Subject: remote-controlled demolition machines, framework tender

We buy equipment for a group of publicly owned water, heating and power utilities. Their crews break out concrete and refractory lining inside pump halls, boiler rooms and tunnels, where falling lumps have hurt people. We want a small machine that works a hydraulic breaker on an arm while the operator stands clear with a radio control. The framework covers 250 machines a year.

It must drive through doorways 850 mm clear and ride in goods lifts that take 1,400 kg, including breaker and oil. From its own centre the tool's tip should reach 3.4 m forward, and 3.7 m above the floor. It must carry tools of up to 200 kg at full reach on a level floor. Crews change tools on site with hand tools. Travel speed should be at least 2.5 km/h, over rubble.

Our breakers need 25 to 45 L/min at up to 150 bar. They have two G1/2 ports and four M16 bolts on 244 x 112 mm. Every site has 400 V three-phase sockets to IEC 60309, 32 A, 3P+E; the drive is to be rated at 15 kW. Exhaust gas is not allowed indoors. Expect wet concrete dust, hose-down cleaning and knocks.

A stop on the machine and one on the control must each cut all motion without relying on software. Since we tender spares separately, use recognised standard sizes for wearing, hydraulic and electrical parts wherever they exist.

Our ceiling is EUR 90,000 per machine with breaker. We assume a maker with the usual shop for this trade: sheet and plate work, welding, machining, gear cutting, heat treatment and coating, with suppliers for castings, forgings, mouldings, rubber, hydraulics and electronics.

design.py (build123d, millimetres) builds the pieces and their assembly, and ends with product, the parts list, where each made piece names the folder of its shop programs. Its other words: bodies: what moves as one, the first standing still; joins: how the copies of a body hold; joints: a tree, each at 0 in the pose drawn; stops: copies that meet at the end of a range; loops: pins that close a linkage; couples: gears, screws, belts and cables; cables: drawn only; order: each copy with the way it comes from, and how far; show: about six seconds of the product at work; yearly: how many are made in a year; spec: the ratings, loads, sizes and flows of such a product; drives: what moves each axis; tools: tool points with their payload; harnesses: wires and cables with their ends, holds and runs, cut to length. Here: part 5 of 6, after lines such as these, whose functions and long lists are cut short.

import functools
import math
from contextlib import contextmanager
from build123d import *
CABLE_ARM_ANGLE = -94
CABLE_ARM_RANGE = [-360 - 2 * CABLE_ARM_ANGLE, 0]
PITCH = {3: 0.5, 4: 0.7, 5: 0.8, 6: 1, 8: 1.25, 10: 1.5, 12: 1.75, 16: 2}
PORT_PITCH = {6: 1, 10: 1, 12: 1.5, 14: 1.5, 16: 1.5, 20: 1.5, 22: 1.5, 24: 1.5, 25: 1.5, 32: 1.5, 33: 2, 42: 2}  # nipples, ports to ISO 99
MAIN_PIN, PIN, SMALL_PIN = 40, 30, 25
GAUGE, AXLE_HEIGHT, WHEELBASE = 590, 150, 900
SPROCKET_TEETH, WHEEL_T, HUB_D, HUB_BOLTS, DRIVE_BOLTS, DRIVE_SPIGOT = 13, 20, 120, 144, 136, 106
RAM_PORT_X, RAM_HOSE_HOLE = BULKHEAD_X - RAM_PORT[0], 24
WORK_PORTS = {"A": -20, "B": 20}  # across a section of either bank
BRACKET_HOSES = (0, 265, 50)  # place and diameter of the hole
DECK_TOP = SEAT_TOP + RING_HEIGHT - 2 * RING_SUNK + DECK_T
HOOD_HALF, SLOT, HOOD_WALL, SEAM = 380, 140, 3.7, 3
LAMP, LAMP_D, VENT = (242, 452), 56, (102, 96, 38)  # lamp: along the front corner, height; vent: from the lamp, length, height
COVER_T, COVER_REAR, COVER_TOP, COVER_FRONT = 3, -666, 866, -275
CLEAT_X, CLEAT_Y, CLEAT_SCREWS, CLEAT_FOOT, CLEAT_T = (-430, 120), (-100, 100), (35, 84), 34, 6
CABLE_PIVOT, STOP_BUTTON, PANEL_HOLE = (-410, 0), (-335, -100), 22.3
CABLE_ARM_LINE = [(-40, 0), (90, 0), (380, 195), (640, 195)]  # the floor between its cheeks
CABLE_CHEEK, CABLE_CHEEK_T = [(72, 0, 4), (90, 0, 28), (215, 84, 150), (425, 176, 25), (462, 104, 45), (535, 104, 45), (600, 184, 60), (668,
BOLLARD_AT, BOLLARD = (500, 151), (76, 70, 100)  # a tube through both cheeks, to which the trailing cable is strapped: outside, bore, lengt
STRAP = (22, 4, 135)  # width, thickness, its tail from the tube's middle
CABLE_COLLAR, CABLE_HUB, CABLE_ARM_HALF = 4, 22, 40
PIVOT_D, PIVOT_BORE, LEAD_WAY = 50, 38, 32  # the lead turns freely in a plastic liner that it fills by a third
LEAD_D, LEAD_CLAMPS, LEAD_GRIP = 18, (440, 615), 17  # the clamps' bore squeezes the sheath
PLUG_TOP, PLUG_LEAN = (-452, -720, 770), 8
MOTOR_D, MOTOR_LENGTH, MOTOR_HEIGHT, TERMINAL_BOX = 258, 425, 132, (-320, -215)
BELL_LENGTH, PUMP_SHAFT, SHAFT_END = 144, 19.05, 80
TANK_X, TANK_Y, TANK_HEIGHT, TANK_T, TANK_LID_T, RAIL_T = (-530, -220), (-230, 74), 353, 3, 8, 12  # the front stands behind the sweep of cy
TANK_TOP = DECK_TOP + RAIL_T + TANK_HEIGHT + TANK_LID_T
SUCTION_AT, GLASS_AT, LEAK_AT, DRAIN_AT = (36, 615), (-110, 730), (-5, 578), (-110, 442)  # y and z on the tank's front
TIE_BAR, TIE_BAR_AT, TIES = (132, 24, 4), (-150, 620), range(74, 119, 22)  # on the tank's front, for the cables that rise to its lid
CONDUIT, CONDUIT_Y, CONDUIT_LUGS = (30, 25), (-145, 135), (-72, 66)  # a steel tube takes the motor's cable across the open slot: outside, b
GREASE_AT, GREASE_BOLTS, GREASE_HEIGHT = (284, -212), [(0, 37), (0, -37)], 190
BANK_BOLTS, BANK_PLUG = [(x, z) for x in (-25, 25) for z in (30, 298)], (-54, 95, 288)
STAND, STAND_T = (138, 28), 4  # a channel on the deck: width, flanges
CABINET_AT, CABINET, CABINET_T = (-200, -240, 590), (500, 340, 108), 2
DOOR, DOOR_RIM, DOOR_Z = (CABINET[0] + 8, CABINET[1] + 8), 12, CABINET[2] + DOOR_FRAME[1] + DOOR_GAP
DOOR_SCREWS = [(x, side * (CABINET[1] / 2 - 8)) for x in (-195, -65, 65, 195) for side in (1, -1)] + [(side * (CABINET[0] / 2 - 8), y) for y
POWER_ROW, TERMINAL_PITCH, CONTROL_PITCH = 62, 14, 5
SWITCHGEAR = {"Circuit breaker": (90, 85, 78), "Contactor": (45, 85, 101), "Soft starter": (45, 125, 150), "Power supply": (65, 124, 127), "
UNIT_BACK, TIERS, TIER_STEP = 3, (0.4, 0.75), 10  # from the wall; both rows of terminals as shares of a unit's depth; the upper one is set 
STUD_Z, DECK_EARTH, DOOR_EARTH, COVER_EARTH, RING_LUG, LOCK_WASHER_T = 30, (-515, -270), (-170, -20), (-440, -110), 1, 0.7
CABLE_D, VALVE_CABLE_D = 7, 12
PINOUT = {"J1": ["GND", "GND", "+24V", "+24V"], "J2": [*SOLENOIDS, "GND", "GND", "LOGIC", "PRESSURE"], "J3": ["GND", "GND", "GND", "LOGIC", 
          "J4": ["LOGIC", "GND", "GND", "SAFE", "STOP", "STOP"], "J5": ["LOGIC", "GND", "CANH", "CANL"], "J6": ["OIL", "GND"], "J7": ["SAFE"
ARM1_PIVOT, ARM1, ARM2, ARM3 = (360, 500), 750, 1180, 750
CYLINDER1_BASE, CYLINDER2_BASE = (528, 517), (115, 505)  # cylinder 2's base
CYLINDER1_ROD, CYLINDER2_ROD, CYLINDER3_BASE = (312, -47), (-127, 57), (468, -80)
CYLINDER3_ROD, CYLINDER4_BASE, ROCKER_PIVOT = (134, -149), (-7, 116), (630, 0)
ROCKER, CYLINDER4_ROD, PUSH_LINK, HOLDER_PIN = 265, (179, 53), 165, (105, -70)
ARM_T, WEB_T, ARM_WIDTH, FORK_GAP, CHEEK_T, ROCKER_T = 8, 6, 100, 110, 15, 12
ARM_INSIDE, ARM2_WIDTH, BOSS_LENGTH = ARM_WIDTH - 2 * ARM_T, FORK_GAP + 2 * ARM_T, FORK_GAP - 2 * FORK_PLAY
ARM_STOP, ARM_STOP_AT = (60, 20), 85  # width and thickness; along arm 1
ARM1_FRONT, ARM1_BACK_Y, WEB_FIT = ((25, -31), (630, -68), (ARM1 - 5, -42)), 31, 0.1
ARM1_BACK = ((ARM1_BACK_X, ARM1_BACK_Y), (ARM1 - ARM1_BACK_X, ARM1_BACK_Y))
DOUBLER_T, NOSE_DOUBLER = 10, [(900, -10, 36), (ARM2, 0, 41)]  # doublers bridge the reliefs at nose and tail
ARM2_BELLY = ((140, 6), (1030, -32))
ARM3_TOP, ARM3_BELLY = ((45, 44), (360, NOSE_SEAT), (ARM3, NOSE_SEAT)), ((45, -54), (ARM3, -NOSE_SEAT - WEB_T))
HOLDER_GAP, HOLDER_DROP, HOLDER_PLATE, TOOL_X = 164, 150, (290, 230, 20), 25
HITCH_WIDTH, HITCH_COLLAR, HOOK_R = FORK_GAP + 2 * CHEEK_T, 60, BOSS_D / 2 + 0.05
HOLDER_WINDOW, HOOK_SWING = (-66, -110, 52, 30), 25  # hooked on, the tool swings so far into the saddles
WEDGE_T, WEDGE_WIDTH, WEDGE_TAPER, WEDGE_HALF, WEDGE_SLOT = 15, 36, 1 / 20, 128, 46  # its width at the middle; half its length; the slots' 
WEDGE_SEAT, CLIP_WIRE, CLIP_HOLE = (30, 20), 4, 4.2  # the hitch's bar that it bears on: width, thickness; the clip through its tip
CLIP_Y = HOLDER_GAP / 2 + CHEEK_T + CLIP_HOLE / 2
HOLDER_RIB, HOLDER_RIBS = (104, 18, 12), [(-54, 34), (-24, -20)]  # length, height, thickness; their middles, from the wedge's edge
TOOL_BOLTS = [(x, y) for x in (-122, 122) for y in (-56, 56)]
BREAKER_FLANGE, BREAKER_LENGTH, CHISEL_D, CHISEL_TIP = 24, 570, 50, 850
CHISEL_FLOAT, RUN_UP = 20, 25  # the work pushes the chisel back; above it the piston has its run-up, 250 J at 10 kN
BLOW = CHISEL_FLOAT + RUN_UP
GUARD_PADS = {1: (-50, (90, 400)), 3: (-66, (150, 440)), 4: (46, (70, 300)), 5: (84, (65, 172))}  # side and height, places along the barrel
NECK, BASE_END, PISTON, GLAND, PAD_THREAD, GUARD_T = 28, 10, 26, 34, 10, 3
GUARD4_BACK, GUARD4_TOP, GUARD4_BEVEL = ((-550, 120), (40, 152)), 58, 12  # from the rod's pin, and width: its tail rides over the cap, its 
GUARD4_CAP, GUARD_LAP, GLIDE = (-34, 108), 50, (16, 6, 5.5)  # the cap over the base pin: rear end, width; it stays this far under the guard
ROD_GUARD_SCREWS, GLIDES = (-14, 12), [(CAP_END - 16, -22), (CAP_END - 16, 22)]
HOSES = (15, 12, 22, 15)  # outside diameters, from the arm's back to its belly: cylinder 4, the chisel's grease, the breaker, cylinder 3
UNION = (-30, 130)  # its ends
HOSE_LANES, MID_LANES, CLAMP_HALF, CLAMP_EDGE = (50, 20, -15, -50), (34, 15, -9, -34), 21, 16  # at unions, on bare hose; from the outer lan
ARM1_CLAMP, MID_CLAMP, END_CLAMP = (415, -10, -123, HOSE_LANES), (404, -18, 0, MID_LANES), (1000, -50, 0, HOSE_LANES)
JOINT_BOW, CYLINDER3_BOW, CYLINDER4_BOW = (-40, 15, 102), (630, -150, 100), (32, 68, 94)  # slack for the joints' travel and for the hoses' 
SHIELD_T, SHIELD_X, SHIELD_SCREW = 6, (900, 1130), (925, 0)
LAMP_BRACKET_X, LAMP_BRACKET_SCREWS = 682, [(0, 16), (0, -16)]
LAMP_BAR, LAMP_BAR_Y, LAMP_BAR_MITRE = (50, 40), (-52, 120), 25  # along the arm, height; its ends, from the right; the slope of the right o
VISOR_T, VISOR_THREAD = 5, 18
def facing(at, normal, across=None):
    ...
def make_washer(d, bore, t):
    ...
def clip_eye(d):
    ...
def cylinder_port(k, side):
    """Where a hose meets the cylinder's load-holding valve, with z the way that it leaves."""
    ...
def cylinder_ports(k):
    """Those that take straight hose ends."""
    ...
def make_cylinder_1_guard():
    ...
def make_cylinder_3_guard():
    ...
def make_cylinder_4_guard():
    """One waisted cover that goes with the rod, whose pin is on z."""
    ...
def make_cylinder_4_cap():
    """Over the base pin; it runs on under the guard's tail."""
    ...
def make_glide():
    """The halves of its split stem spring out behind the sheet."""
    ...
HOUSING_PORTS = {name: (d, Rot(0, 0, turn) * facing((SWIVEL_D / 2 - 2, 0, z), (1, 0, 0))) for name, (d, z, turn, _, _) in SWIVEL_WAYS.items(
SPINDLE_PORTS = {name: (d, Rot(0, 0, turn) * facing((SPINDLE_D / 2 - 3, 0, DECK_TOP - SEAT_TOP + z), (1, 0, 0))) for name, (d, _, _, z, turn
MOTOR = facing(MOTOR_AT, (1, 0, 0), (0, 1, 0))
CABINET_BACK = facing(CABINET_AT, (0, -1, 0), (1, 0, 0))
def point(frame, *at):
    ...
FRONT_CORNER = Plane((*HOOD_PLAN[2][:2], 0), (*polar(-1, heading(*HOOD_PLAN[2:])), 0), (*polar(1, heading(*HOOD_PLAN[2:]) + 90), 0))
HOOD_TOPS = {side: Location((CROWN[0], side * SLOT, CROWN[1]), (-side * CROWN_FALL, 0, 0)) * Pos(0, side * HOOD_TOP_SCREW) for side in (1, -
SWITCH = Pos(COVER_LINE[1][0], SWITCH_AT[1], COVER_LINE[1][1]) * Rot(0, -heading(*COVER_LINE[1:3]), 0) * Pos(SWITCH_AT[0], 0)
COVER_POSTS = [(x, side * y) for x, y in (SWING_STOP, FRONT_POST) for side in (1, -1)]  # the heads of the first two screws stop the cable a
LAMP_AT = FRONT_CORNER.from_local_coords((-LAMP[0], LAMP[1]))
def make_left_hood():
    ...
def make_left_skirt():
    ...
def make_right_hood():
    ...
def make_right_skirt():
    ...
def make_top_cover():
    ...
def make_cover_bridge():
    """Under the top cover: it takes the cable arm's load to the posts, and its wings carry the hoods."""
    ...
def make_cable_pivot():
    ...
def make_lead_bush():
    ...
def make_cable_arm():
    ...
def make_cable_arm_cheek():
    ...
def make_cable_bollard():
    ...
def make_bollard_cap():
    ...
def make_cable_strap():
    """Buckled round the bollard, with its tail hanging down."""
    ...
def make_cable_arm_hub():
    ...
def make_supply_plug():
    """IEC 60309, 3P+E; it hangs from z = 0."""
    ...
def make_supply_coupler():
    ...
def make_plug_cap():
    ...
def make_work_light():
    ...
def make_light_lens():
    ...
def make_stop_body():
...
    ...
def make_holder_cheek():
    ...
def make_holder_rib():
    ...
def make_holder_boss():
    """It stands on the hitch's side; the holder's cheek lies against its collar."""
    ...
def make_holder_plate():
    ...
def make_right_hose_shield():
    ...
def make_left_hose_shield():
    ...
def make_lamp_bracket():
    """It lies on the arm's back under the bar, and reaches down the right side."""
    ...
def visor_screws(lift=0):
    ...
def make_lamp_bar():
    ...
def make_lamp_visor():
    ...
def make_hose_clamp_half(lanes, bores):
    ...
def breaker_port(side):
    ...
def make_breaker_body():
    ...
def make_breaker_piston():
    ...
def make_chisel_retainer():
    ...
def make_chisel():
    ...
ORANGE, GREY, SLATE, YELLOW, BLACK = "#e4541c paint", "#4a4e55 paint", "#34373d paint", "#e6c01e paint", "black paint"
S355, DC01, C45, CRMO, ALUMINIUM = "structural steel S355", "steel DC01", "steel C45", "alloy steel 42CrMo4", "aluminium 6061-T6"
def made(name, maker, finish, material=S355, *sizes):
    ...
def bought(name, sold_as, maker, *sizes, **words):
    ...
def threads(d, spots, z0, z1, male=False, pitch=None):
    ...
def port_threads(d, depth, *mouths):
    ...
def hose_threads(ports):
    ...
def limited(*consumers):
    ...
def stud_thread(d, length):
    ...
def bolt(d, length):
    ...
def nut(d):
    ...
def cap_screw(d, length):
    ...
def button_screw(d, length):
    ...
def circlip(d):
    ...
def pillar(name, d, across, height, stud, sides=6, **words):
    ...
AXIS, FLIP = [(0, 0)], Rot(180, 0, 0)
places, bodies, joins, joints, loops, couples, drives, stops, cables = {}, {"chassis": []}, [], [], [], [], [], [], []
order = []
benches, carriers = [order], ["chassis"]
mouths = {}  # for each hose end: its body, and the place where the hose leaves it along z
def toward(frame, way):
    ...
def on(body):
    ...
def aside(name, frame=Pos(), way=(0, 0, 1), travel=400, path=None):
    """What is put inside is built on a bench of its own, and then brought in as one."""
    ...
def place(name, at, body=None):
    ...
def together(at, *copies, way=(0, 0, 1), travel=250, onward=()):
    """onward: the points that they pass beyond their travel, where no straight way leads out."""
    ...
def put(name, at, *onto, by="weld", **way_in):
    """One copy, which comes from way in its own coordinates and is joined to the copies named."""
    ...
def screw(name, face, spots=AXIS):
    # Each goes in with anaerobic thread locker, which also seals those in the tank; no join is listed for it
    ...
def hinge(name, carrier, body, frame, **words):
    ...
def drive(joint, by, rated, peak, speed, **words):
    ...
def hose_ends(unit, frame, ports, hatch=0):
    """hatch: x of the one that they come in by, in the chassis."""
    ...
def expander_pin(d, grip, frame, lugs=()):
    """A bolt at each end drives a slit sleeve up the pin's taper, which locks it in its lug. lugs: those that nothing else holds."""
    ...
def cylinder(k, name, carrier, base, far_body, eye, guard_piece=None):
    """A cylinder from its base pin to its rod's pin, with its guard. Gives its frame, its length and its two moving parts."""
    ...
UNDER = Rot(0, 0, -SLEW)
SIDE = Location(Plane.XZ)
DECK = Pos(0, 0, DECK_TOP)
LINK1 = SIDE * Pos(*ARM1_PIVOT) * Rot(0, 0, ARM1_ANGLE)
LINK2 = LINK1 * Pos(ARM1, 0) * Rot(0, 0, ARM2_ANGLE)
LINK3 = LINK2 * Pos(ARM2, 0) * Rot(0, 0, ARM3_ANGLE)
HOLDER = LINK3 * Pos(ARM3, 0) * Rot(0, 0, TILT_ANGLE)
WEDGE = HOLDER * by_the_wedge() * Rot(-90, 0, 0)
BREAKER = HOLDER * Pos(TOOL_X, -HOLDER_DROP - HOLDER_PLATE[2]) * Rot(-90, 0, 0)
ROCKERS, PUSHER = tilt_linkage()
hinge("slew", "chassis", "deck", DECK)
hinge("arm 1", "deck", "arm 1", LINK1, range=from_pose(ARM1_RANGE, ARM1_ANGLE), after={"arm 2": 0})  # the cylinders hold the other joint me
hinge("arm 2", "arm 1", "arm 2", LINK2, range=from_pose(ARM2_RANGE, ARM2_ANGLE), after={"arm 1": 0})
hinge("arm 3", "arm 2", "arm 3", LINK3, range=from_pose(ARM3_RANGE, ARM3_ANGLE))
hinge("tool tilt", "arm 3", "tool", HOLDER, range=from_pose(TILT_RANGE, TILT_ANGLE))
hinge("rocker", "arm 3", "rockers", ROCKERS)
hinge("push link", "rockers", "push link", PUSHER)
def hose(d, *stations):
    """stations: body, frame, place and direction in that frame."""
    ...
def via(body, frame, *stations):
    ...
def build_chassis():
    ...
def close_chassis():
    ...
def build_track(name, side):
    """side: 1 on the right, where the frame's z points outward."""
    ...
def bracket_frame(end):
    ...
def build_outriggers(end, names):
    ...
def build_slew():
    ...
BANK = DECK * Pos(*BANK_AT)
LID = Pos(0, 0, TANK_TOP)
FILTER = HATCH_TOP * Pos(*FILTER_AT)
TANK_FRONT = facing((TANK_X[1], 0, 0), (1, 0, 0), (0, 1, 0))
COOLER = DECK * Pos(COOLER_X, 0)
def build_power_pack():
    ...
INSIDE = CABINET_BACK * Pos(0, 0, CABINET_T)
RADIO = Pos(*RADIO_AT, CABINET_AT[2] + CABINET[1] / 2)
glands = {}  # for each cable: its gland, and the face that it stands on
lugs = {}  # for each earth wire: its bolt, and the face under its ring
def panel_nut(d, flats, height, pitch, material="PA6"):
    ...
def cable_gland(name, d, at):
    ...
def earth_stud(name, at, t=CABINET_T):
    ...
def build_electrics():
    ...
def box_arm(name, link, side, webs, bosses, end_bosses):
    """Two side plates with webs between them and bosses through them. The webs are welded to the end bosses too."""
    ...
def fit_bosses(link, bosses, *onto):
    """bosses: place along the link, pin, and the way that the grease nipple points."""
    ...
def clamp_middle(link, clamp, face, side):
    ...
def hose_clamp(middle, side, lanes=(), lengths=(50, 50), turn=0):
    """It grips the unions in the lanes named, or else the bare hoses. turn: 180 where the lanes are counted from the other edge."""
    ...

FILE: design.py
def build_arm():
    wide, doubled, rockers_wide, holder_wide = FORK_GAP + 2 * CHEEK_T, ARM2_WIDTH + 2 * DOUBLER_T, FORK_GAP + 2 * ROCKER_T, HOLDER_GAP + 2 * CHEEK_T
    barrels, rams = {}, {}
    for k, base, eye, shield in ((1, CYLINDER1_BASE, CYLINDER1_ROD, made("Cylinder 1 guard", make_cylinder_1_guard, GREY, DC01)), (2, CYLINDER2_BASE, CYLINDER2_ROD, None)):
        with aside(f"cylinder {k}", way=((LINK2 * Pos(*eye)).position - (SIDE * Pos(*base)).position).normalized()):
            barrels[k], _, rams[k] = cylinder(k, f"cylinder {k}", "deck", SIDE * Pos(*base), "arm 2", LINK2 * Pos(*eye), shield)
            with on(f"cylinder {k} barrel"):
                hose_ends(f"cylinder {k}", barrels[k], cylinder_ports(k))
        expander_pin(MAIN_PIN, wide, SIDE * Pos(*base))
    with on("arm 1"), aside("arm 1", LINK1, (1, 0, 0)):
        sides = box_arm("Arm 1", LINK1, make_arm_1_side, [("front", make_arm_1_front, ARM1_FRONT), ("back", make_arm_1_back, ARM1_BACK)], [], [(0, MAIN_PIN, 180), (ARM1, MAIN_PIN, 0)])
        for side, z in zip(sides, (ARM_INSIDE / 2 - ARM_STOP[1], -ARM_INSIDE / 2)):
            put(made("Arm saddle", make_arm_saddle, ORANGE), LINK1 * Pos(0, 0, z), side, "Arm 1 back-1", way=(0, 1, 0))
    expander_pin(MAIN_PIN, wide, LINK1)
    with on("arm 2"):
        with aside("arm 2", LINK2, (0.3, 1, 0)):
            back = put(made("Arm 2 channel", make_arm_2_channel, ORANGE), LINK2)
            put(made("Arm 2 belly", make_arm_2_belly, ORANGE), along_web(LINK2, ARM2_BELLY), back, way=(0, 0, -1))
            for side in (1, -1):
                for name, maker in (("Arm 2 doubler", make_arm_2_doubler), ("Nose doubler", make_nose_doubler)):
                    put(made(name, maker, ORANGE), LINK2 * Pos(0, 0, side * (ARM2_WIDTH + DOUBLER_T) / 2 - DOUBLER_T / 2), back, way=(0, 0, side))
        with aside("cylinder 3", LINK2, (0.5, -1, 0)):
            barrels[3], _, rams[3] = cylinder(3, "cylinder 3", "arm 2", LINK2 * Pos(*CYLINDER3_BASE), "arm 3", LINK3 * Pos(*CYLINDER3_ROD), made("Cylinder 3 guard", make_cylinder_3_guard, SLATE, DC01))
        with on("arm 3"), aside("arm 3", LINK2, (1, -0.2, 0)):
            box_arm("Arm 3", LINK3, make_arm_3_side, [("top", make_arm_3_top, ARM3_TOP), ("belly", make_arm_3_belly, ARM3_BELLY)], [(0, MAIN_PIN, 135), (ROCKER_PIVOT[0], PIN, -90)], [(ARM3, PIN, 0)])
        for d, spot in ((MAIN_PIN, (0, 0)), (MAIN_PIN, CYLINDER1_ROD), (MAIN_PIN, CYLINDER2_ROD), (PIN, CYLINDER3_BASE), (MAIN_PIN, (ARM2, 0))):
            expander_pin(d, ARM2_WIDTH if 0 < spot[0] < ARM2 else doubled, LINK2 * Pos(*spot))
    with on("arm 3"):
        expander_pin(PIN, ARM_WIDTH, LINK3 * Pos(*CYLINDER3_ROD))
        with aside("cylinder 4", LINK3, (0, 1, 0)):
            barrels[4], _, rams[4] = cylinder(4, "cylinder 4", "arm 3", LINK3 * Pos(*CYLINDER4_BASE), "rockers", ROCKERS * Pos(*CYLINDER4_ROD), made("Cylinder 4 cap", make_cylinder_4_cap, GREY, DC01))
            with on("cylinder 4 barrel"):
                glide = bought("Guard glide", "snap-in nylon glide {0} x {2}, for a {1} mm hole".format(*GLIDE), make_glide, material="PA6", finish="black plastic")
                for spot in GLIDES:
                    put(glide, barrels[4] * facing((0, GUARD_PADS[4][0] + GUARD_T, 0), (0, 1, 0), (1, 0, 0)) * Pos(*spot), "Cylinder 4 cap-1", by="snap", travel=20)
        expander_pin(PIN, ARM_WIDTH, LINK3 * Pos(*CYLINDER4_BASE))
    with on("tool"):
        with aside("hitch", HOLDER, (0.3, -1, 0)):
            seat = put(made("Wedge seat", make_wedge_seat, SLATE), WEDGE * Pos(0, 0, -WEDGE_SEAT[1] / 2))
            for side in (1, -1):
                ear = put(made("Hitch side", make_hitch_side, SLATE), HOLDER * Pos(0, 0, side * (FORK_GAP + CHEEK_T) / 2 - CHEEK_T / 2), seat, way=(0, 0, side))
                for spot in ((0, 0), HOLDER_PIN):
                    put(made("Holder boss", make_holder_boss, SLATE), HOLDER * facing((*spot, side * HITCH_WIDTH / 2), (0, 0, side)), ear)
        expander_pin(PIN, holder_wide, HOLDER)
        with on("push link"), aside("push link", PUSHER, (-1, 0, 0)):
            fit_bosses(PUSHER, [(0, PIN, 180), (PUSH_LINK, PIN, 0)], put(made("Push link web", make_push_link_web, ORANGE), PUSHER * Pos(0, 0, -WHEEL_T / 2)))
        expander_pin(PIN, holder_wide, HOLDER * Pos(*HOLDER_PIN))
    with on("rockers"):
        pair = [put(made("Rocker", make_rocker, ORANGE, CRMO), ROCKERS * Pos(0, 0, side * (FORK_GAP + ROCKER_T) / 2 - ROCKER_T / 2), way=(0, 0, side)) for side in (1, -1)]
        for spot in ((0, 0), (ROCKER, 0)):
            expander_pin(PIN, rockers_wide, ROCKERS * Pos(*spot), pair)
    with on("cylinder 4 rod"):
        at = barrels[4] * Pos(point(barrels[4].inverse() * ROCKERS, *CYLINDER4_ROD))
        put(made("Cylinder 4 guard", make_cylinder_4_guard, GREY, DC01), at, way=(0, 1, 0))
        screw(button_screw(8, 12), at * facing((0, GUARD4_TOP, 0), (0, 1, 0), (1, 0, 0)), [(x, 0) for x in ROD_GUARD_SCREWS])
    with on("rockers"):  # through the guard's ears
        expander_pin(PIN, rockers_wide, ROCKERS * Pos(*CYLINDER4_ROD), pair)
    with on("arm 2"):
        at = LINK2 * on_arm_2_back(LAMP_BRACKET_X)
        put(made("Lamp bracket", make_lamp_bracket, SLATE, DC01), at)
        put(made("Lamp bar", make_lamp_bar, SLATE, ALUMINIUM), at)
        screw(bolt(8, 55), at * Pos(0, 0, SHIELD_T + LAMP_BAR[1]), LAMP_BRACKET_SCREWS)
        put(made("Lamp visor", make_lamp_visor, SLATE, DC01), at, way=(1, 0, 1))
        for face in visor_screws(VISOR_T):
            screw(button_screw(6, 20), at * face)
    for side, shield in ((1, made("Right hose shield", make_right_hose_shield, SLATE, DC01)), (-1, made("Left hose shield", make_left_hose_shield, SLATE, DC01))):
        lanes = (0, 1, 2, 3) if side > 0 else (0, 2, 3)
        clamps = [clamp_middle(LINK1, ARM1_CLAMP, ARM_WIDTH / 2, side), clamp_middle(LINK2, MID_CLAMP, ARM2_WIDTH / 2, side), clamp_middle(LINK2, END_CLAMP, doubled / 2 + SHIELD_T, side)]
        with on("arm 1"):
            hose_clamp(clamps[0], side, lanes, turn=180)
        with on("arm 2"):
            hose_clamp(clamps[1], side)
            put(shield, LINK2 * Pos(0, 0, side * doubled / 2), way=(0, 0, side))
            screw(bolt(8, 16), LINK2 * facing((*SHIELD_SCREW, side * (doubled / 2 + SHIELD_T)), (0, 0, side)))
            hose_clamp(clamps[2], side, lanes[:-1], (50, 55))
        lay_arm_hoses(side, lanes, clamps, barrels)
    # Torques of the pulling cylinders at 200 and at 250 bar, on their shortest levers. Cylinders 1 and 2 both act on arm 2, and move together.
    # The brakes are their load-holding valves.
    drive("arm 1", rams[2], 9500, 11800, 20, **{"with": "arm 2"})
    drive("arm 2", rams[1], 9500, 12000, 20, **{"with": "arm 1"})
    drive("arm 3", rams[3], 3600, 4500, 30)
    drive("tool tilt", rams[4], 1650, 2100, 45)


def build_breaker():
    sold_as = "hydraulic breaker: percussion cylinder with valve, accumulator and 50 mm chisel, 25 to 45 L/min, 150 bar"
    retainer = bought("Chisel retainer", sold_as, make_chisel_retainer, material="hardened steel", finish="steel")
    with aside("breaker", HOLDER * Rot(0, 0, -HOOK_SWING), (-1, 0, 0)):
        sole = put(made("Holder plate", make_holder_plate, GREY), BREAKER)
        for side in (1, -1):
            cheek = put(made("Holder cheek", make_holder_cheek, GREY), HOLDER * Pos(0, 0, side * (HOLDER_GAP + CHEEK_T) / 2 - CHEEK_T / 2), sole, way=(0, 1, 0))
            for spot in HOLDER_RIBS:
                at = HOLDER * by_the_wedge() * Pos(*spot, side * (HOLDER_GAP / 2 + CHEEK_T)) * Rot(90 * side, 0, 0) * Pos(0, 0, -HOLDER_RIB[2] / 2)
                put(made("Holder rib", make_holder_rib, GREY), at, cheek, way=(0, 1, 0))
        body, piston, *_ = together(BREAKER, place(bought("Breaker body", sold_as, make_breaker_body, material="cast iron", finish=YELLOW), BREAKER),
                                   place(bought("Breaker piston", sold_as, make_breaker_piston, material="hardened steel", finish="steel"), BREAKER, "piston"),
                                   place(bought("Chisel", sold_as, make_chisel, material="hardened steel", finish="steel"), BREAKER, "chisel"), place(retainer, BREAKER), place(retainer, BREAKER * Rot(0, 0, 180)), way=(0, 0, -1))
        screw(bolt(16, 65), BREAKER * Pos(0, 0, -BREAKER_FLANGE) * FLIP, TOOL_BOLTS)
        for spot in TOOL_BOLTS:
            put(nut(16), BREAKER * Pos(*spot, HOLDER_PLATE[2]), travel=24)
    order[-1]["turn"] = {"at": point(HOLDER), "axis": toward(HOLDER, (0, 0, 1)), "angle": -HOOK_SWING}
    wedge = put(made("Locking wedge", make_locking_wedge, "zinc steel", CRMO), WEDGE * Pos(0, 0, -WEDGE_T / 2), way=(0, -1, 0))
    keeper = bought("Wedge clip", f"spring cotter (R-clip) DIN 11024, {CLIP_WIRE} mm wire", make_wedge_clip, material="spring steel", finish="zinc steel", flexible=True)
    put(keeper, WEDGE * Pos(0, CLIP_Y), wedge, by="clamp", way=(1, 0, 0), travel=50, onward=[point(WEDGE, 50, CLIP_Y + 100)])
    slide = {"type": "slide", "on": "tool", "axis": toward(BREAKER, (0, 0, 1))}
    joints.append({"name": "blow", "moves": "piston", "at": point(BREAKER, 0, 0, -200), "range": [0, BLOW], **slide})
    joints.append({"name": "chisel", "moves": "chisel", "at": point(BREAKER, 0, 0, 30 - BREAKER_LENGTH), "range": [0, CHISEL_FLOAT], "after": {"blow": BLOW}, "holds_by": "load", **slide})  # the work pushes it back
    drive("blow", (body, piston), 10000, 15000, 10000, brake=False)  # the speed at which the piston strikes


CABLE_POST = Pos(*CABLE_PIVOT, COVER_TOP)
CABLE_ARM = CABLE_POST * Pos(0, 0, CABLE_COLLAR) * Rot(0, 0, CABLE_ARM_ANGLE)
LEAD_HOLDS = [CABLE_ARM * Pos(x, 0, CABLE_ARM_LINE[-1][1] + ARM_T + CLAMP_HALF) for x in LEAD_CLAMPS]
PLUG = Pos(*PLUG_TOP) * Rot(0, PLUG_LEAN, 0)
LIGHTS = [facing((x, side * y, z), (FRONT_CORNER.z_dir.X, side * FRONT_CORNER.z_dir.Y, 0)) for x, y, z in [LAMP_AT] for side in (1, -1)]


def cover_screws(face, spots):
    for spot in spots:
        put(bought("Cover washer", "large washer 6.6 x 22 x 2", make_washer, 22, 6.6, 2, material="steel", finish="blackened steel"), face * Pos(*spot), travel=20)
    screw(button_screw(6, 12), face * Pos(0, 0, 2), spots)


def build_covers():
    screw(pillar("Standoff", 8, 17, COVER_TOP - COVER_T - ARM_T - TANK_TOP, 8), LID, COVER_POSTS)
    with aside("top cover"):
        cover = put(made("Top cover", make_top_cover, GREY, DC01), Pos())
        bridge = put(made("Cover bridge", make_cover_bridge, GREY), Pos(), cover, way=(0, 0, -1), travel=500)
        pivot = put(made("Cable pivot", make_cable_pivot, GREY), CABLE_POST, cover, bridge)
        earth_stud("on cover", Pos(*COVER_EARTH, COVER_TOP - COVER_T) * FLIP, COVER_T)
        at, sold_as = Pos(*STOP_BUTTON, COVER_TOP), "sealed mushroom stop switch for a 22 mm hole, latching, two NC contacts 24 V 6 A"
        together(at, place(bought("Stop button body", sold_as, make_stop_body, material="PA6", finish="yellow plastic", threads=threads(22, AXIS, 0, -13, True, 1.5)), at),
                 place(bought("Stop button head", sold_as, make_stop_head, material="PA6", finish="red plastic"), at))
        put(panel_nut(22, 27, 6, 1.5), at * FLIP * Pos(0, 0, COVER_T))
        put(bought("Stop button contacts", sold_as, make_stop_contacts, material="PA6", finish="grey plastic"), at, way=(0, 0, -1))
        sold_as = "enclosed rotary main switch, 3 poles, 40 A, 400 V, IP65, lockable, for a 22 mm hole"
        switch = put(bought("Main switch", sold_as, make_main_switch, material="PA6", finish="grey plastic", grams=400, threads=threads(22, AXIS, -COVER_T, 8, True, 1.5) + port_threads(25, 12, *SWITCH_GLANDS.values())), SWITCH, way=(0, 0, -1), travel=30)
        put(bought("Switch plate", sold_as, make_switch_plate, material="PA6", finish="grey plastic", threads=port_threads(22, 8, Pos(0, 0, 8))), SWITCH)
        with on("main switch"):
            handle = put(bought("Switch handle", sold_as, make_switch_handle, material="PA6", finish="black plastic"), SWITCH)
        for name, port in SWITCH_GLANDS.items():
            cable_gland(name, 25, SWITCH * port)
    hinge("main switch", "deck", "main switch", SWITCH, range=[0, 90], holds_by=[switch, handle])
    heads = screw(cap_screw(8, 25), Pos(0, 0, COVER_TOP), COVER_POSTS)
    screw(button_screw(6, 10), facing((COVER_REAR, 0, DECK_TOP), (-1, 0, 0), (0, -1, 0)), [(y, z) for y in CLEAT_Y for z in CLEAT_SCREWS])
    with on("cable arm"), aside("cable arm"):
        floor, across = put(made("Cable arm", make_cable_arm, GREY), CABLE_ARM), CABLE_ARM * SIDE * Pos(*BOLLARD_AT)
        put(made("Cable arm hub", make_cable_arm_hub, GREY), CABLE_ARM * Pos(0, 0, ARM_T + CABLE_HUB / 2), floor)
        cheeks = [put(made("Cable arm cheek", make_cable_arm_cheek, GREY), CABLE_ARM * SIDE * Pos(0, 0, z), floor, way=(0, 0, math.copysign(1, z))) for z in (CABLE_ARM_HALF, -CABLE_ARM_HALF - CABLE_CHEEK_T)]
        bollard = put(made("Cable bollard", make_cable_bollard, GREY), across, *cheeks)
        for at in (across, across * FLIP):
            put(bought("Bollard cap", f"domed ribbed plug for {BOLLARD[0]} mm tube", make_bollard_cap, material="LDPE", finish="#5c6068 plastic"), at * Pos(0, 0, BOLLARD[2] / 2), bollard, by="press", travel=30)
        strap = place(bought("Cable strap", "rubber cable strap {} x {} with buckle".format(*STRAP), make_cable_strap, material="rubber EPDM", finish="black rubber"), across * Pos(0, 0, -STRAP[0] / 2))
        benches[-1].append({"put": [strap], "in_place": "tied"})
        joins.append([strap, bollard, "tie"])
        half = bought("Lead clamp half", f"half of a ribbed strain-relief clamp for {LEAD_D} mm cable", make_hose_clamp_half, [0], [LEAD_GRIP], material="PA6", finish="black plastic")
        for at in LEAD_HOLDS:  # they also keep the lead off the arm's steel
            put(half, at)
            put(half, at * Rot(0, 180, 0), way=(0, 0, -1))
            screw(cap_screw(6, 50), at * Pos(0, 0, CLAMP_HALF), [(0, y) for y in beside_lanes([0])])
    put(circlip(PIVOT_D), CABLE_ARM * Pos(0, 0, ARM_T + CABLE_HUB + 0.25), pivot, by="snap")
    put(bought("Lead bush", f"flanged acetal guide bush {LEAD_WAY} x {PIVOT_BORE} with rounded mouths", make_lead_bush, material="acetal (POM)", finish="black plastic"), CABLE_POST, pivot, by="press")
    hinge("cable arm", "deck", "cable arm", CABLE_ARM, range=CABLE_ARM_RANGE, holds_by="load")  # the trailing cable swings it
    stops.extend({"joint": "cable arm", "at": limit, "between": ["Cable arm-1", head]} for limit, head in zip(CABLE_ARM_RANGE[::-1], heads))
    with on("cable arm"):
        sold_as, red, grey = "plug and coupler IEC 60309, 32 A, 3P+E, 400 V", {"material": "PA6", "finish": "#c8304a plastic"}, {"material": "PA6", "finish": "grey plastic", "grams": 50}
        cap = bought("Plug cap", sold_as, make_plug_cap, **grey)
        together(PLUG, place(cap, PLUG), place(bought("Supply plug", sold_as, make_supply_plug, grams=280, **red), PLUG),
                 place(bought("Supply coupler", sold_as, make_supply_coupler, grams=350, **red), PLUG), place(cap, PLUG * Pos(0, 0, -395) * FLIP), way=(0, -1, 0))
    with aside("door", path=[[0, -12, 0], [0, 0, 110], [0, -250, 0]]):
        at = CABINET_BACK * Pos(0, 0, DOOR_Z)
        door = put(made("Cabinet door", make_cabinet_door, "light grey paint", DC01), at)
        put(bought("Door gasket", "self-adhesive EPDM foam strip 8 x 6", make_door_gasket, material="foam", finish="black rubber"), at * FLIP, door, by="glue")
        earth_stud("on door", at * Pos(*DOOR_EARTH) * FLIP)
    screw(button_screw(5, 10), at * Pos(0, 0, CABINET_T), DOOR_SCREWS)
    for side, name, skirt, hood, light in ((1, "Left", make_left_skirt, make_left_hood, LIGHTS[0]), (-1, "Right", make_right_skirt, make_right_hood, LIGHTS[1])):
        flank, sold_as = facing((0, side * HOOD_HALF, DECK_TOP), (0, side, 0), (-side, 0, 0)), "LED work light 24 V 12 W, panel mount"
        with aside(f"{name.lower()} skirt", path=[[0, 70 * side, 0], [0, 0, 20], [0, 200 * side, 0]]):
            put(made(f"{name} skirt", skirt, "#4a4e55 plastic", "ASA"), Pos())
            lamp = together(light, place(bought("Work light", sold_as, make_work_light, material="aluminium", finish=BLACK, threads=threads(LAMP_D, AXIS, 0, -28, True, 2)), light),
                            place(bought("Light lens", sold_as, make_light_lens, material="PC", finish="white plastic"), light))
            joins.append([*lamp[::-1], "glue"])
            put(panel_nut(LAMP_D, 66, 8, 2), light * FLIP * Pos(0, 0, HOOD_WALL), travel=50)
        cover_screws(flank, [(-side * x, CLEAT_SCREWS[0]) for x in CLEAT_X])
        put(made(f"{name} hood", hood, "#e4541c plastic", "ASA"), Pos(), way=(0, side, 0), travel=270)
        cover_screws(flank, [(-side * x, CLEAT_SCREWS[1]) for x in CLEAT_X])
        cover_screws(HOOD_TOPS[side], AXIS)


# ---- Hydraulic hoses

def leaves(body, port):
    return body, port, (0, 0, 0), (0, 0, 1)


def enters(body, port):
    return body, port, (0, 0, 0), (0, 0, -1)


def led(d, start, finish, *onward):
    """A hose from one hose end to another, by the points that HOSE_WAYS has for it, and then by the stations onward."""
    stations = [leaves(*mouths[start]), *onward, enters(*mouths[finish])]
    body = stations[0][0]
    spots = [Vector(point(UNDER if body == "chassis" else Pos(), *at)) for at in HOSE_WAYS[start]]
    first, last = (Vector(point(frame, *at)) for _, frame, at, _ in stations[:2])
    ways = [(b - a) / (b - a).length ** 2 + (c - b) / (c - b).length ** 2 for a, b, c in zip([first, *spots], spots, [*spots[1:], last])]
    hose(d, stations[0], *via(body, Pos(), *zip(spots, ways)), *stations[1:])


def hose_elbow(d, port, turn):
    """Gives the mouth of a hose's swept end."""
    at = port * Rot(0, 0, turn)
    put(bought(f"Hose elbow M{d}", f"adjustable 90 degree swept hose end M{d} x {PORT_PITCH[d]}", make_hose_elbow, d, material="steel", finish="zinc steel", threads=stud_thread(d, PORT_DEPTH - 2)), at, travel=PORT_DEPTH)
    return at * facing(elbow_mouth(d), (1, 0, 0))


HOSE_WAYS = {  # by the end that each hose starts from: the points that it is led through, over the deck or in the chassis
    "bank pressure": [(246, -79, 442), (261, -43, 436), (287, 99, 455)],
    "bank return": [(-21, -307, 809), (-204, -306, 789), (-378, -303, 796), (-501, -306, 742), (-570, -273, 609), (-603, -239, 515)],
    "bank chassis pressure": [(161, -149, 427), (138, -127, 426), (125, -121, 426), (89, -113, 426), (64, -102, 426)],
    "bank chassis return": [(120, -147, 433), (108, -133, 439), (67, -109, 459)],
    "bank chassis signal": [(107, -135, 658), (38, -142, 540), (2, -144, 490), (-28, -123, 451)],
    "bank signal": [(202, -143, 679), (237, -118, 572), (253, -100, 508), (251, -34, 448), (242, 36, 452), (248, 179, 444), (243, 257, 487)],
    "bank grease pump": [(309, -241, 673)],
    "bank SLEW A": [(105, -109, 682), (-42, -81, 703), (-103, -68, 689)],
    "bank SLEW B": [(154, -115, 694), (-36, -123, 742), (-113, -52, 697)],
    "bank CYL2 A": [(103, -114, 635), (-62, -110, 662), (-93, -83, 670), (-94, -6, 666)],
    "bank CYL2 B": [(121, -92, 695), (18, -82, 747), (-66, -48, 700)],
    "bank CYL1 A": [(171, -124, 546), (184, -119, 522), (249, -121, 473), (311, 8, 444), (327, 29, 437), (439, 41, 435), (467, 37, 466)],
    "bank CYL1 B": [(177, -113, 557), (205, -90, 488), (258, -76, 457), (304, -21, 417), (366, 0, 410), (438, 5, 421), (470, -16, 455)],
    "bank TOOL A": [(160, -89, 444), (179, 79, 439), (248, 125, 469), (373, 92, 582)],
    "bank CYL3 A": [(160, -51, 458), (166, 68, 460), (232, 131, 512), (347, 124, 564)],
    "bank CYL4 A": [(167, -119, 518), (176, -62, 461), (182, 67, 454), (239, 120, 496), (340, 108, 566)],
    "bank TOOL B": [(214, -125, 468), (273, -91, 478), (308, -90, 491), (368, -100, 539)],
    "bank CYL3 B": [(230, -123, 505), (353, -114, 494)],
    "bank CYL4 B": [(231, -103, 534), (318, -81, 559)],
    "grease pump outlet": [(315, -117, 569), (353, -103, 590)],
    "cooler outlet": [(-617, -130, 770), (-606, -134, 784), (-571, -147, 805), (-507, -168, 810)],
    "pump leak": [(61, 78, 519), (-15, 60, 513), (-74, 54, 551)],
    "lower bank pressure": [(-207, -30, 125), (-179, -54, 142), (-167, -68, 163), (-152, -74, 200), (-138, -71, 219)],
    "lower bank return": [(-173, 61, 133), (-165, 77, 145), (-156, 101, 194), (-146, 94, 232)],
    "lower bank signal": [(-248, 0, 288)],
    "lower bank left ram": [(-316, 95, 149), (-287, 125, 146), (-230, 144, 147)],
    "lower bank right ram": [(-312, -104, 150), (-212, -161, 150)],
    "lower bank left track A": [(-346, 21, 298), (-190, 119, 244), (101, 103, 158)],
    "lower bank left track B": [(-350, 52, 294), (-188, 147, 249), (101, 137, 156)],
    "lower bank right track A": [(-324, -56, 290), (-202, -154, 259), (104, -110, 165)],
    "lower bank right track B": [(-327, -22, 293), (-201, -143, 245), (100, -138, 152)],
    "lower bank rear left outrigger A": [(-574, -11, 277)],
    "lower bank rear left outrigger B": [(-543, 19, 251), (-571, 16, 267)],
    "lower bank rear right outrigger A": [(-556, -26, 283)],
    "lower bank rear right outrigger B": [(-521, 17, 266)],
    "lower bank front left outrigger A": [(-411, 29, 300), (-287, 113, 301), (0, 109, 282), (451, 24, 273)],
    "lower bank front left outrigger B": [(-420, 51, 290), (-279, 128, 294), (0, 125, 259), (450, 27, 257)],
    "lower bank front right outrigger A": [(-385, -61, 291), (-289, -129, 291), (-8, -93, 253), (450, -25, 274)],
    "lower bank front right outrigger B": [(-382, -33, 297), (-272, -121, 300), (3, -123, 272), (451, -27, 257)],
}

def lay_arm_hoses(side, lanes, clamps, barrels):
    """side: 1 on the right."""
    low, middle, end = clamps
    bow = lambda at, lane=0: (at[0], at[1] + lane, side * at[2])
    for k in lanes:
        y, mid = HOSE_LANES[k], MID_LANES[k]
        mouths[f"lane {k} {side}"] = "arm 1", low * facing((UNION[1], -y, 0), (1, 0, 0))
        onward = [("arm 2", end, (UNION[0], y, 0), (1, 0, 0))] if k < 3 else [("arm 2", LINK2, bow(CYLINDER3_BOW), (1, -0.25, 0)), enters("cylinder 3 barrel", barrels[3] * cylinder_port(3, side))]
        hose(HOSES[k], ("arm 1", low, (UNION[0], -y, 0), (-1, 0, 0)), ("arm 2", LINK2, bow(JOINT_BOW, mid), (1, 0.35, 0)), *via("arm 2", middle, ((-14, mid, 0), (1, 0, 0)), ((14, mid, 0), (1, 0, 0))), *onward)
    union = lambda k: ("arm 2", end, (UNION[1], HOSE_LANES[k], 0), (1, 0, 0))
    hose(HOSES[0], union(0), ("arm 3", LINK3, bow(CYLINDER4_BOW), (1, 0.45, -0.2 * side)), enters("cylinder 4 barrel", barrels[4] * cylinder_port(4, side)))
    hose(HOSES[2], union(2), *via("arm 3", LINK3, ((290, 270, side * 140), (1, 0.5, side * 0.15)), ((770, 240, side * 195), (1, -0.7, 0))),
         ("tool", BREAKER * breaker_port(-side), (0, 0, 170), (0, 0, -1)), ("tool", BREAKER * breaker_port(-side), (0, 0, 30), (0, 0, -1)))
    if side > 0:
        hose(HOSES[1], union(1), *via("arm 3", LINK3, ((130, 35, 66), (1, 0, 0)), ((285, -140, 85), (0.4, -1, 0)), ((490, -290, 95), (1, 0, 0))),
             *via("tool", BREAKER, ((-120, -132, 50), (1, 0, -0.1)), ((32, -128, -25), (0.2, 0.2, -1)), ((32, -100, -92), (0, 0.3, -1))))


def build_valves():
    sold_as = f"six-section load-sensing proportional valve bank with pressure sensor and a shuttle for a second load signal, 24 V, 250 bar; breaker spool 45 L/min; {limited('breaker', 'slew')}"
    tapped = [{"male": False, "d": 8, "pitch": PITCH[8], "from": list(point(at)), "to": list(point(at, 0, 0, -14))} for at in bank_bolts()]
    put(bought("Valve bank", sold_as, make_valve_bank, material="cast iron", finish="zinc steel", threads=tapped + port_threads(22, PORT_DEPTH, BANK_OUTLET) + hose_threads(bank_ports())), BANK, travel=350)
    for at in bank_bolts():
        screw(bolt(8, 16), BANK * at * Pos(0, 0, STAND_T))
    hose_ends("bank", BANK, bank_ports())
    greaser, pump = DECK * Pos(*GREASE_AT), MOTOR * Pos(0, 0, BELL_LENGTH)
    put(bought("Grease pump", "oil-driven cartridge grease pump for a breaker's chisel", make_grease_pump, material="aluminium", finish="aluminium"), greaser)
    screw(cap_screw(8, 20), greaser * Pos(0, 0, 5), GREASE_BOLTS)
    for name, at in {"pump suction": hose_elbow(42, pump * PUMP_PORTS[42], 22), "pump pressure": hose_elbow(22, pump * PUMP_PORTS[22], 45), "pump signal": pump * facing((70, -20, 140), (0, -1, 0)),
                     "bank return": hose_elbow(22, BANK * BANK_OUTLET, 185), "cooler inlet": COOLER * facing((0, -150, 70), (0, -1, 0)),
                     "cooler outlet": COOLER * COOLER_OUTLET, "filter inlet": FILTER * facing((-34, 0, 31), (-1, 0, 0)),
                     "pump leak": pump * facing((-42, 0, 38), (-1, 0, 0)), "tank leak": TANK_FRONT * Pos(*LEAK_AT, RAIL_T + 21),
                     "grease pump drive": greaser * Pos(14, -12, GREASE_HEIGHT), "grease pump outlet": greaser * facing((0, 27, GREASE_HEIGHT - 15), (0, 1, 0))}.items():
        mouths[name] = "deck", at


def lay_deck_hoses():
    hose(44, leaves("deck", DIP * along_dip_pipe(0)), ("deck", Pos(), (0, 120, 715), (1, 0.3, 0)), enters(*mouths["pump suction"]))
    led(22, "bank pressure", "pump pressure")
    led(22, "bank return", "cooler inlet")
    led(22, "cooler outlet", "filter inlet")
    led(16, "pump leak", "tank leak")
    # The chassis's load signal comes up through the swivel, and the higher of the two goes on to the pump's regulator
    for name, (d, _) in SPINDLE_PORTS.items():
        led(d, f"bank chassis {name}", f"swivel spindle {name}")
    led(10, "bank signal", "pump signal")
    led(10, "bank grease pump", "grease pump drive")
    for way in WORK_PORTS:
        led(15, f"bank SLEW {way}", f"slew motor {way}")
        led(15, f"bank CYL1 {way}", f"cylinder 1 {way}")
        led(15, f"bank CYL2 {way}", f"cylinder 2 {way}")
    for side, sources in ((1, {0: "bank CYL4 B", 1: "grease pump outlet", 2: "bank TOOL B", 3: "bank CYL3 B"}), (-1, {0: "bank CYL4 A", 2: "bank TOOL A", 3: "bank CYL3 A"})):
        for k, source in sources.items():
            led(HOSES[k], source, f"lane {k} {side}", *via("arm 1", LINK1, ((95 + MID_LANES[k], -140, side * (110 + 14 * (k == 1))), (0.7, -1, 0)), ((205, -222 + MID_LANES[k], side * 92), (1, -0.05, -0.15 * side))))


def lay_chassis_hoses():
    for name, (d, _) in HOUSING_PORTS.items():
        led(d, f"lower bank {name}", f"swivel housing {name}")
    for name, side in (("left", 1), ("right", -1)):
        led(10, f"lower bank {name} ram", f"{name} track ram", ("chassis", UNDER, (RAM_PORT_X, side * 185, AXLE_HEIGHT), (0, side, 0)))
        for way in WORK_PORTS:
            led(15, f"lower bank {name} track {way}", f"{name} track {way}")
    for end, names in OUTRIGGERS.items():
        for name, side in zip(names, (1, -1)):
            for way, line in zip(WORK_PORTS, (1, -1)):
                grommet = [((8 * side, BRACKET_HOSES[1] + 8 * line, z), (0, 0, 1)) for z in (-120, -86)]
                led(12, f"lower bank {name} {way}", f"{name} {way}", *via("chassis", bracket_frame(end), *grommet, ((45 * side, 312, -20 * line), (side, 0.7, 0.3))))


OUTRIGGERS = {1: ("front left outrigger", "front right outrigger"), -1: ("rear right outrigger", "rear left outrigger")}
build_chassis()
build_track("right track", 1)
build_track("left track", -1)
for bracket in OUTRIGGERS.items():
    build_outriggers(*bracket)
lay_chassis_hoses()
close_chassis()
with on("deck"):
    build_slew()
    build_power_pack()
    build_arm()
    build_valves()
    lay_deck_hoses()
    build_electrics()
    with on("tool"):
        build_breaker()
    build_covers()


# ---- Wiring
# 400 V, 3 phases and earth, 32 A fuse: plug, main switch, circuit breaker, two contactors in series, soft starter, motor (28 A); 6 mm2.
# 24 V 15 A from the power supply to J1. Three blade fuses on the board split it:
#   STOP 7.5 A: through the safety relay's first contact and the second contactor's make contact (J4), and on as SAFE to the high-side
#     switches of the twelve solenoids of arm, tool and slew (J2, 0.8 A each) and, through 13 A plugs and the 10 A slip ring, to the bank of
#     tracks and outriggers (J7, with CAN; 5 A with all six sections at work). Eight solenoids at most work at once, 6.6 A.
#   AUX 7.5 A: work lights (J8, 1 A), the cooler's fan (J9, 3.3 A), and the high-side switches of COIL, START and REARM (J3).
#   LOGIC 2 A: processor, safety relay (J4), soft starter (J3), radio receiver (J5, with CAN), pressure sensor (J2) and oil sensor (J6).
# The high-side switches are P-channel transistors in banks of four, held off while the processor is in reset. Each bank limits its current
#   to 3.6 A and reports it, and the processor then shuts it off. A reset or such a fault drops COIL, and with it the motor and SAFE.
# Stop: both contacts of the button and both stop contacts of the receiver go straight to the safety relay. Any of them drops SAFE and
#   both contactors, whatever the processor does. REARM reaches the relay only through the mirror contacts of both contactors.
# Start: COIL passes the starter's trip contact, returns as READY, and feeds each contactor through a safety contact; START then fires the starter.
#   Where two READY wires meet in a terminal, they share a twin ferrule.
# Earth: the supply's core, motor, power supply, door, deck and top cover each have a stud of their own on the cabinet.
#   On the cable arm the sheathed lead touches only plastic.
# The brakes of slew and tracks are lifted by oil pressure.

harnesses = []
PHASES = [("L1", "brown"), ("L2", "black"), ("L3", "grey")]
MOTOR_AMPS, CHASSIS_AMPS, X, Y, Z = 28, 5, (1, 0, 0), (0, 1, 0), (0, 0, 1)


def harness(name, ends, runs, after="Radio receiver-1", **words):
    harnesses.append({"name": name, "after": after, "ends": ends, "runs": runs, **words})


def end(copy, by, frame, at, out, **words):
    return {"on": copy, "by": by, "at": point(frame, *at), "out": toward(frame, out), **words}


def socket(ref):
    return {"board": "Control board-1", "ref": ref, "fitted_in_place": True}  # the crimped contacts go into it after threading


def terminal(unit, side, tier=0, shift=0, pitch=TERMINAL_PITCH):
    """A row of terminals on the top (side 1) or the bottom of a unit in the cabinet."""
    name, _, number = unit.rpartition("-")
    _, height, depth = SWITCHGEAR[name]
    at = (shift, side * (height / 2 - tier * TIER_STEP), UNIT_BACK + round(TIERS[tier] * depth))
    return end(unit, "ferrule", places[name][int(number) - 1], at, (0, side, 0), row=X, pitch=pitch)


def control(unit, tier=1, shift=0, side=-1):
    return terminal(unit, side, tier, shift, CONTROL_PITCH)


def inside(*spots):
    return [point(INSIDE, *spot) for spot in spots]


def breakouts(**spots):
    return {name: {"at": point(INSIDE, *at), "along": X} for name, at in spots.items()}


def lug(name, out=(0, -1, 0)):
    copy, face = lugs[name]
    return end(copy, "ring M6", Pos(), point(face), out, row=toward(face, Z))


def clip(d, k):
    at = places[f"Cable clip {d}"][k - 1]
    return {"by": f"Cable clip {d}-{k}", "at": point(at, *clip_eye(d)), "along": toward(at, X)}


def lead_clamp(k):
    return {"by": f"Lead clamp half-{2 * k + 1}", "at": point(LEAD_HOLDS[k]), "along": toward(LEAD_HOLDS[k], X)}


def gland(name):
    copy, at = glands[name]
    return {"by": copy, "at": point(at, 0, 0, 16), "along": toward(at, Z)}


def stripped(name):
    at = glands[name][1]
    return {"by": "strip", "at": point(at, 0, 0, -14), "along": toward(at, (0, 0, -1)), "body": "deck"}


def in_switch(name):
    return end("Main switch-1", "screw", glands[name][1], (0, 0, -12), Z, pitch=4, fitted_in_place=True)  # stripped after threading


def tie(k):
    return {"tie": "Tie bar-1", "at": (TANK_X[1] + TIES[k], TIE_BAR_AT[0] - TIE_BAR[2] - CABLE_D / 2, TIE_BAR_AT[1]), "along": Z}


def mains_cable(kind, far, near="strip"):
    cores = [[net, str(k), str(k), colour, MOTOR_AMPS] for k, (net, colour) in enumerate(PHASES, 1)]
    return [{"kind": kind, "d": LEAD_D, "from": far, "to": near, "cores": [*cores, ["PE", "4", "4", "green-yellow"]]}]


def phase_wires(start, finish, count=3, size=6, amps=MOTOR_AMPS):
    return [[net, f"{start}.{k}", f"{finish}.{k}", f"{size} mm2 {colour} 600 V", amps] for k, (net, colour) in enumerate(PHASES[:count], 1)]


def cable(kind, nets, amps, to="unit", pins=None, d=CABLE_D):
    pins, colours = pins or range(1, len(nets) + 1), ("brown", "blue", "white", "black", "grey", "pink", "red", "violet")
    return {"kind": kind, "d": d, "from": "board", "to": to, "cores": [[nets[pin - 1], str(pin), str(k + 1), colours[k % 8], 0.05 if "CAN" in nets[pin - 1] else amps] for k, pin in enumerate(pins)]}


def stop_cable(name):
    return cable("4x0.75 cable", [f"{name}_{channel}_{way}" for channel in (1, 2) for way in ("OUT", "BACK")], 0.02)


# Under the cover the lead hangs in a deep loop, so that the arm's swing of 86 degrees each way twists 1.5 m of it
harness("Supply lead", {"plug": end("Supply plug-1", "screw", PLUG, (0, 0, 0), Z, drawn="Plug cap-1"), "switch": in_switch("switch in")},
        [["plug", 385, "outer", 176, "inner", 1460, point(CABLE_ARM, 330, 0, 215), point(CABLE_ARM, 90, 0, 145), point(CABLE_ARM, 18, 0, 95), point(CABLE_POST, 0, 0, 45), point(CABLE_POST, 0, 0, -5),
          (-465, -10, 795), (-518, -35, 720), (-515, -45, 520), (-515, 30, 440), (-515, 105, 520), "gland", 27, "switch"]],
        "Supply plug-1", holds={"outer": lead_clamp(1), "inner": lead_clamp(0), "gland": gland("switch in")}, cables=mains_cable("4x6 robot cable", "plug", "switch"))
harness("Switched lead", {"switch": in_switch("switch out"), "strip": stripped("supply"), "breaker": terminal("Circuit breaker-1", 1, shift=18), "earth": lug("mains")},
        [["switch", 27, "outlet", 390, (-550, -110, 770), (-550, -225, 735), "gland", 30, "strip", 100, "breaker"], ["strip", 125, *inside((-212, 130, 65), (-235, 103, 78)), "earth"]],
        "Supply plug-1", holds={"outlet": gland("switch out"), "gland": gland("supply")}, cables=mains_cable("4x6 cable", "switch"), wires=[*phase_wires("strip", "breaker"), ["PE", "strip.4", "earth.1", "6 mm2 green-yellow"]])
harness("Breaker to contactor", {"a": terminal("Circuit breaker-1", -1, shift=18), "b": terminal("Contactor-1", -1)}, [["a", 72, "b"]], wires=phase_wires("a", "b"))
harness("Between contactors", {"a": terminal("Contactor-1", 1), "b": terminal("Contactor-2", 1)}, [["a", 68, "b"]], wires=phase_wires("a", "b"))
harness("Contactor to starter", {"a": terminal("Contactor-2", -1), "b": terminal("Soft starter-1", 1)},
        [["a", 290, *inside((-36, -10, 45), (-8, 25, 42), (10, 125, 25), (42, 155, 14)), "b"]], wires=phase_wires("a", "b"))
harness("Motor", {"motor": end("Motor housing-1", "lead", MOTOR, (0, 148, TERMINAL_BOX[1]), Z), "strip": stripped("motor"), "starter": terminal("Soft starter-1", -1), "earth": lug("motor", Z)},
        [["motor", 435, *[(conduit_axis()[0], y, conduit_axis()[1]) for y in CONDUIT_Y[::-1]], "gland", 30, "strip", 220, *inside((22, 75, 0), (20, 0, 5), (45, -30, 8)), "starter"], ["strip", 135, *inside((14, 75, -20)), "earth"]],
        holds={"gland": gland("motor")}, cables=mains_cable("4x6 cable", "motor"), wires=[*phase_wires("strip", "starter"), ["PE", "strip.4", "earth.1", "6 mm2 green-yellow"]])
harness("Control tap", {"a": terminal("Circuit breaker-1", -1, shift=-27), "b": terminal("Power supply-1", -1, shift=-15, pitch=8)},
        [["a", 380, *inside((-180, -15, 45), (-100, -27, 50), (0, -32, 40), (80, -40, 22)), "b"]], wires=phase_wires("a", "b", 2, 1.5, 1.5))
harness("Supply earth", {"stud": lug("power supply", Z), "unit": terminal("Power supply-1", -1)}, [["stud", 75, "unit"]], wires=[["PE", "stud.1", "unit.1", "1.5 mm2 green-yellow"]])
for title, stud, far, run in (("Frame earth", lug("frame"), lug("deck"), [170]), ("Door earth", lug("door", (0, 0, -1)), lug("on door", (-1, 0, 0)), [190]),
                              ("Cover earth", lug("cover", Z), lug("on cover", (-1, 0, 0)), [365, (-465, -250, 740), (-490, -215, 815)])):
    harness(title, {"stud": stud, "far": far}, [["stud", *run, "far"]], wires=[["PE", "stud.1", "far.1", "6 mm2 green-yellow flex"]])
harness("Control supply", {"source": control("Power supply-1"), "J1": socket("J1")}, [{"via": ["source", 255, *inside((90, -50, 48), (-30, -54, 62)), "J1"], "cover": "sleeve"}],
        wires=[[net, f"source.{k}", f"J1.{k}", f"1 mm2 {'blue' if net == 'GND' else 'red'}", 6] for k, net in enumerate(PINOUT["J1"], 1)])
harness("Safety relay", {"J4": socket("J4"), "relay": control("Safety relay-1", 0), "contactor": control("Contactor-2", shift=14)},
        [["J4", 58, "fork", 80, "contactor"], {"via": ["fork", 340, *inside((60, -62, 70), (170, -55, 20)), "relay"], "cover": "sleeve"}], holds=breakouts(fork=(-68, -45, 80)),
        wires=[[net, start, finish, f"1 mm2 {'blue' if net == 'GND' else 'red'}", amps] for net, start, finish, amps in (
            ("LOGIC", "J4.1", "relay.1", 0.1), ("GND", "J4.2", "relay.2", 0.1), ("STOP", "J4.5", "relay.4", 6.6), ("ARMED", "relay.3", "contactor.2", 6.6), ("SAFE", "contactor.1", "J4.4", 6.6))])
harness("Motor control", {"J3": socket("J3"), "first": control("Contactor-1"), "second": control("Contactor-2", shift=-6), "starter": control("Soft starter-1"), "relay": control("Safety relay-1")},
        [["J3", 75, "a", 42, "b", 135, "c", 49, "starter"], ["a", 46, "first"], ["b", 47, "second"], ["c", 195, *inside((160, -22, 62)), "relay"]], holds=breakouts(a=(-128, -12, 88), b=(-88, -12, 94), c=(40, -22, 80)),
        wires=[[net, start, finish, f"0.75 mm2 {'blue' if net == 'GND' else 'orange'}", 0.4] for net, start, finish in (
            ("GND", "J3.1", "first.1"), ("GND", "J3.2", "second.1"), ("GND", "J3.3", "starter.1"), ("LOGIC", "J3.4", "starter.2"), ("START", "J3.5", "starter.3"),
            ("COIL", "J3.6", "starter.4"), ("READY", "starter.5", "relay.1"), ("READY", "starter.5", "relay.2"), ("READY", "J3.7", "relay.2"), ("COIL_1", "relay.3", "first.2"), ("COIL_2", "relay.4", "second.2"),
            ("REARM", "J3.8", "first.3"), ("MIRROR_1", "first.4", "second.3"), ("MIRROR_2", "second.4", "relay.5"))])
harness("Valves", {"board": socket("J2"), "unit": end("Valve bank-1", "Deutsch 2x8", BANK, BANK_PLUG, (0, 0, -1), row=Y)}, [["board", 510, *inside((-115, -140, 90), (20, -155, 70), (150, -135, 20)), "gland", 220, "unit"]],
        holds={"gland": gland("valves")}, cables=[cable("16x0.75 cable", PINOUT["J2"], 1.6, d=VALVE_CABLE_D)])
harness("Stop button", {"board": control("Safety relay-1", 0, -11, 1), "unit": end("Stop button contacts-1", "ferrule", Pos(*STOP_BUTTON, COVER_TOP), (19, 0, -38), X, row=Y, pitch=5)},
        [["board", 88, "gland", 250, (-60, -135, 750), (-150, -160, 775), "clip", 135, "unit"]], holds={"gland": gland("stop button"), "clip": clip(CABLE_D, 6)}, cables=[stop_cable("BUTTON")])
harness("Radio stop", {"board": control("Safety relay-1", 0, 11, 1), "unit": end("Radio receiver-1", "M12 4", RADIO, (50, -12, 17), X, keyed="B-coded")},
        [["board", 89, "gland", 245, (45, -135, 755), (60, -205, 777), "unit"]], holds={"gland": gland("radio stop")}, cables=[stop_cable("RADIO")])
harness("Radio", {"board": socket("J5"), "unit": end("Radio receiver-1", "M12 4", RADIO, (50, 12, 17), X, keyed="A-coded")},
        [["board", 320, *inside((-10, -112, 80), (80, -108, 55)), "gland", 175, "tie", 375, (-60, -165, 780), (25, -175, 790), "unit"]], holds={"gland": gland("radio"), "tie": tie(2)}, cables=[cable("4x0.34 screened cable", PINOUT["J5"], 0.1)])
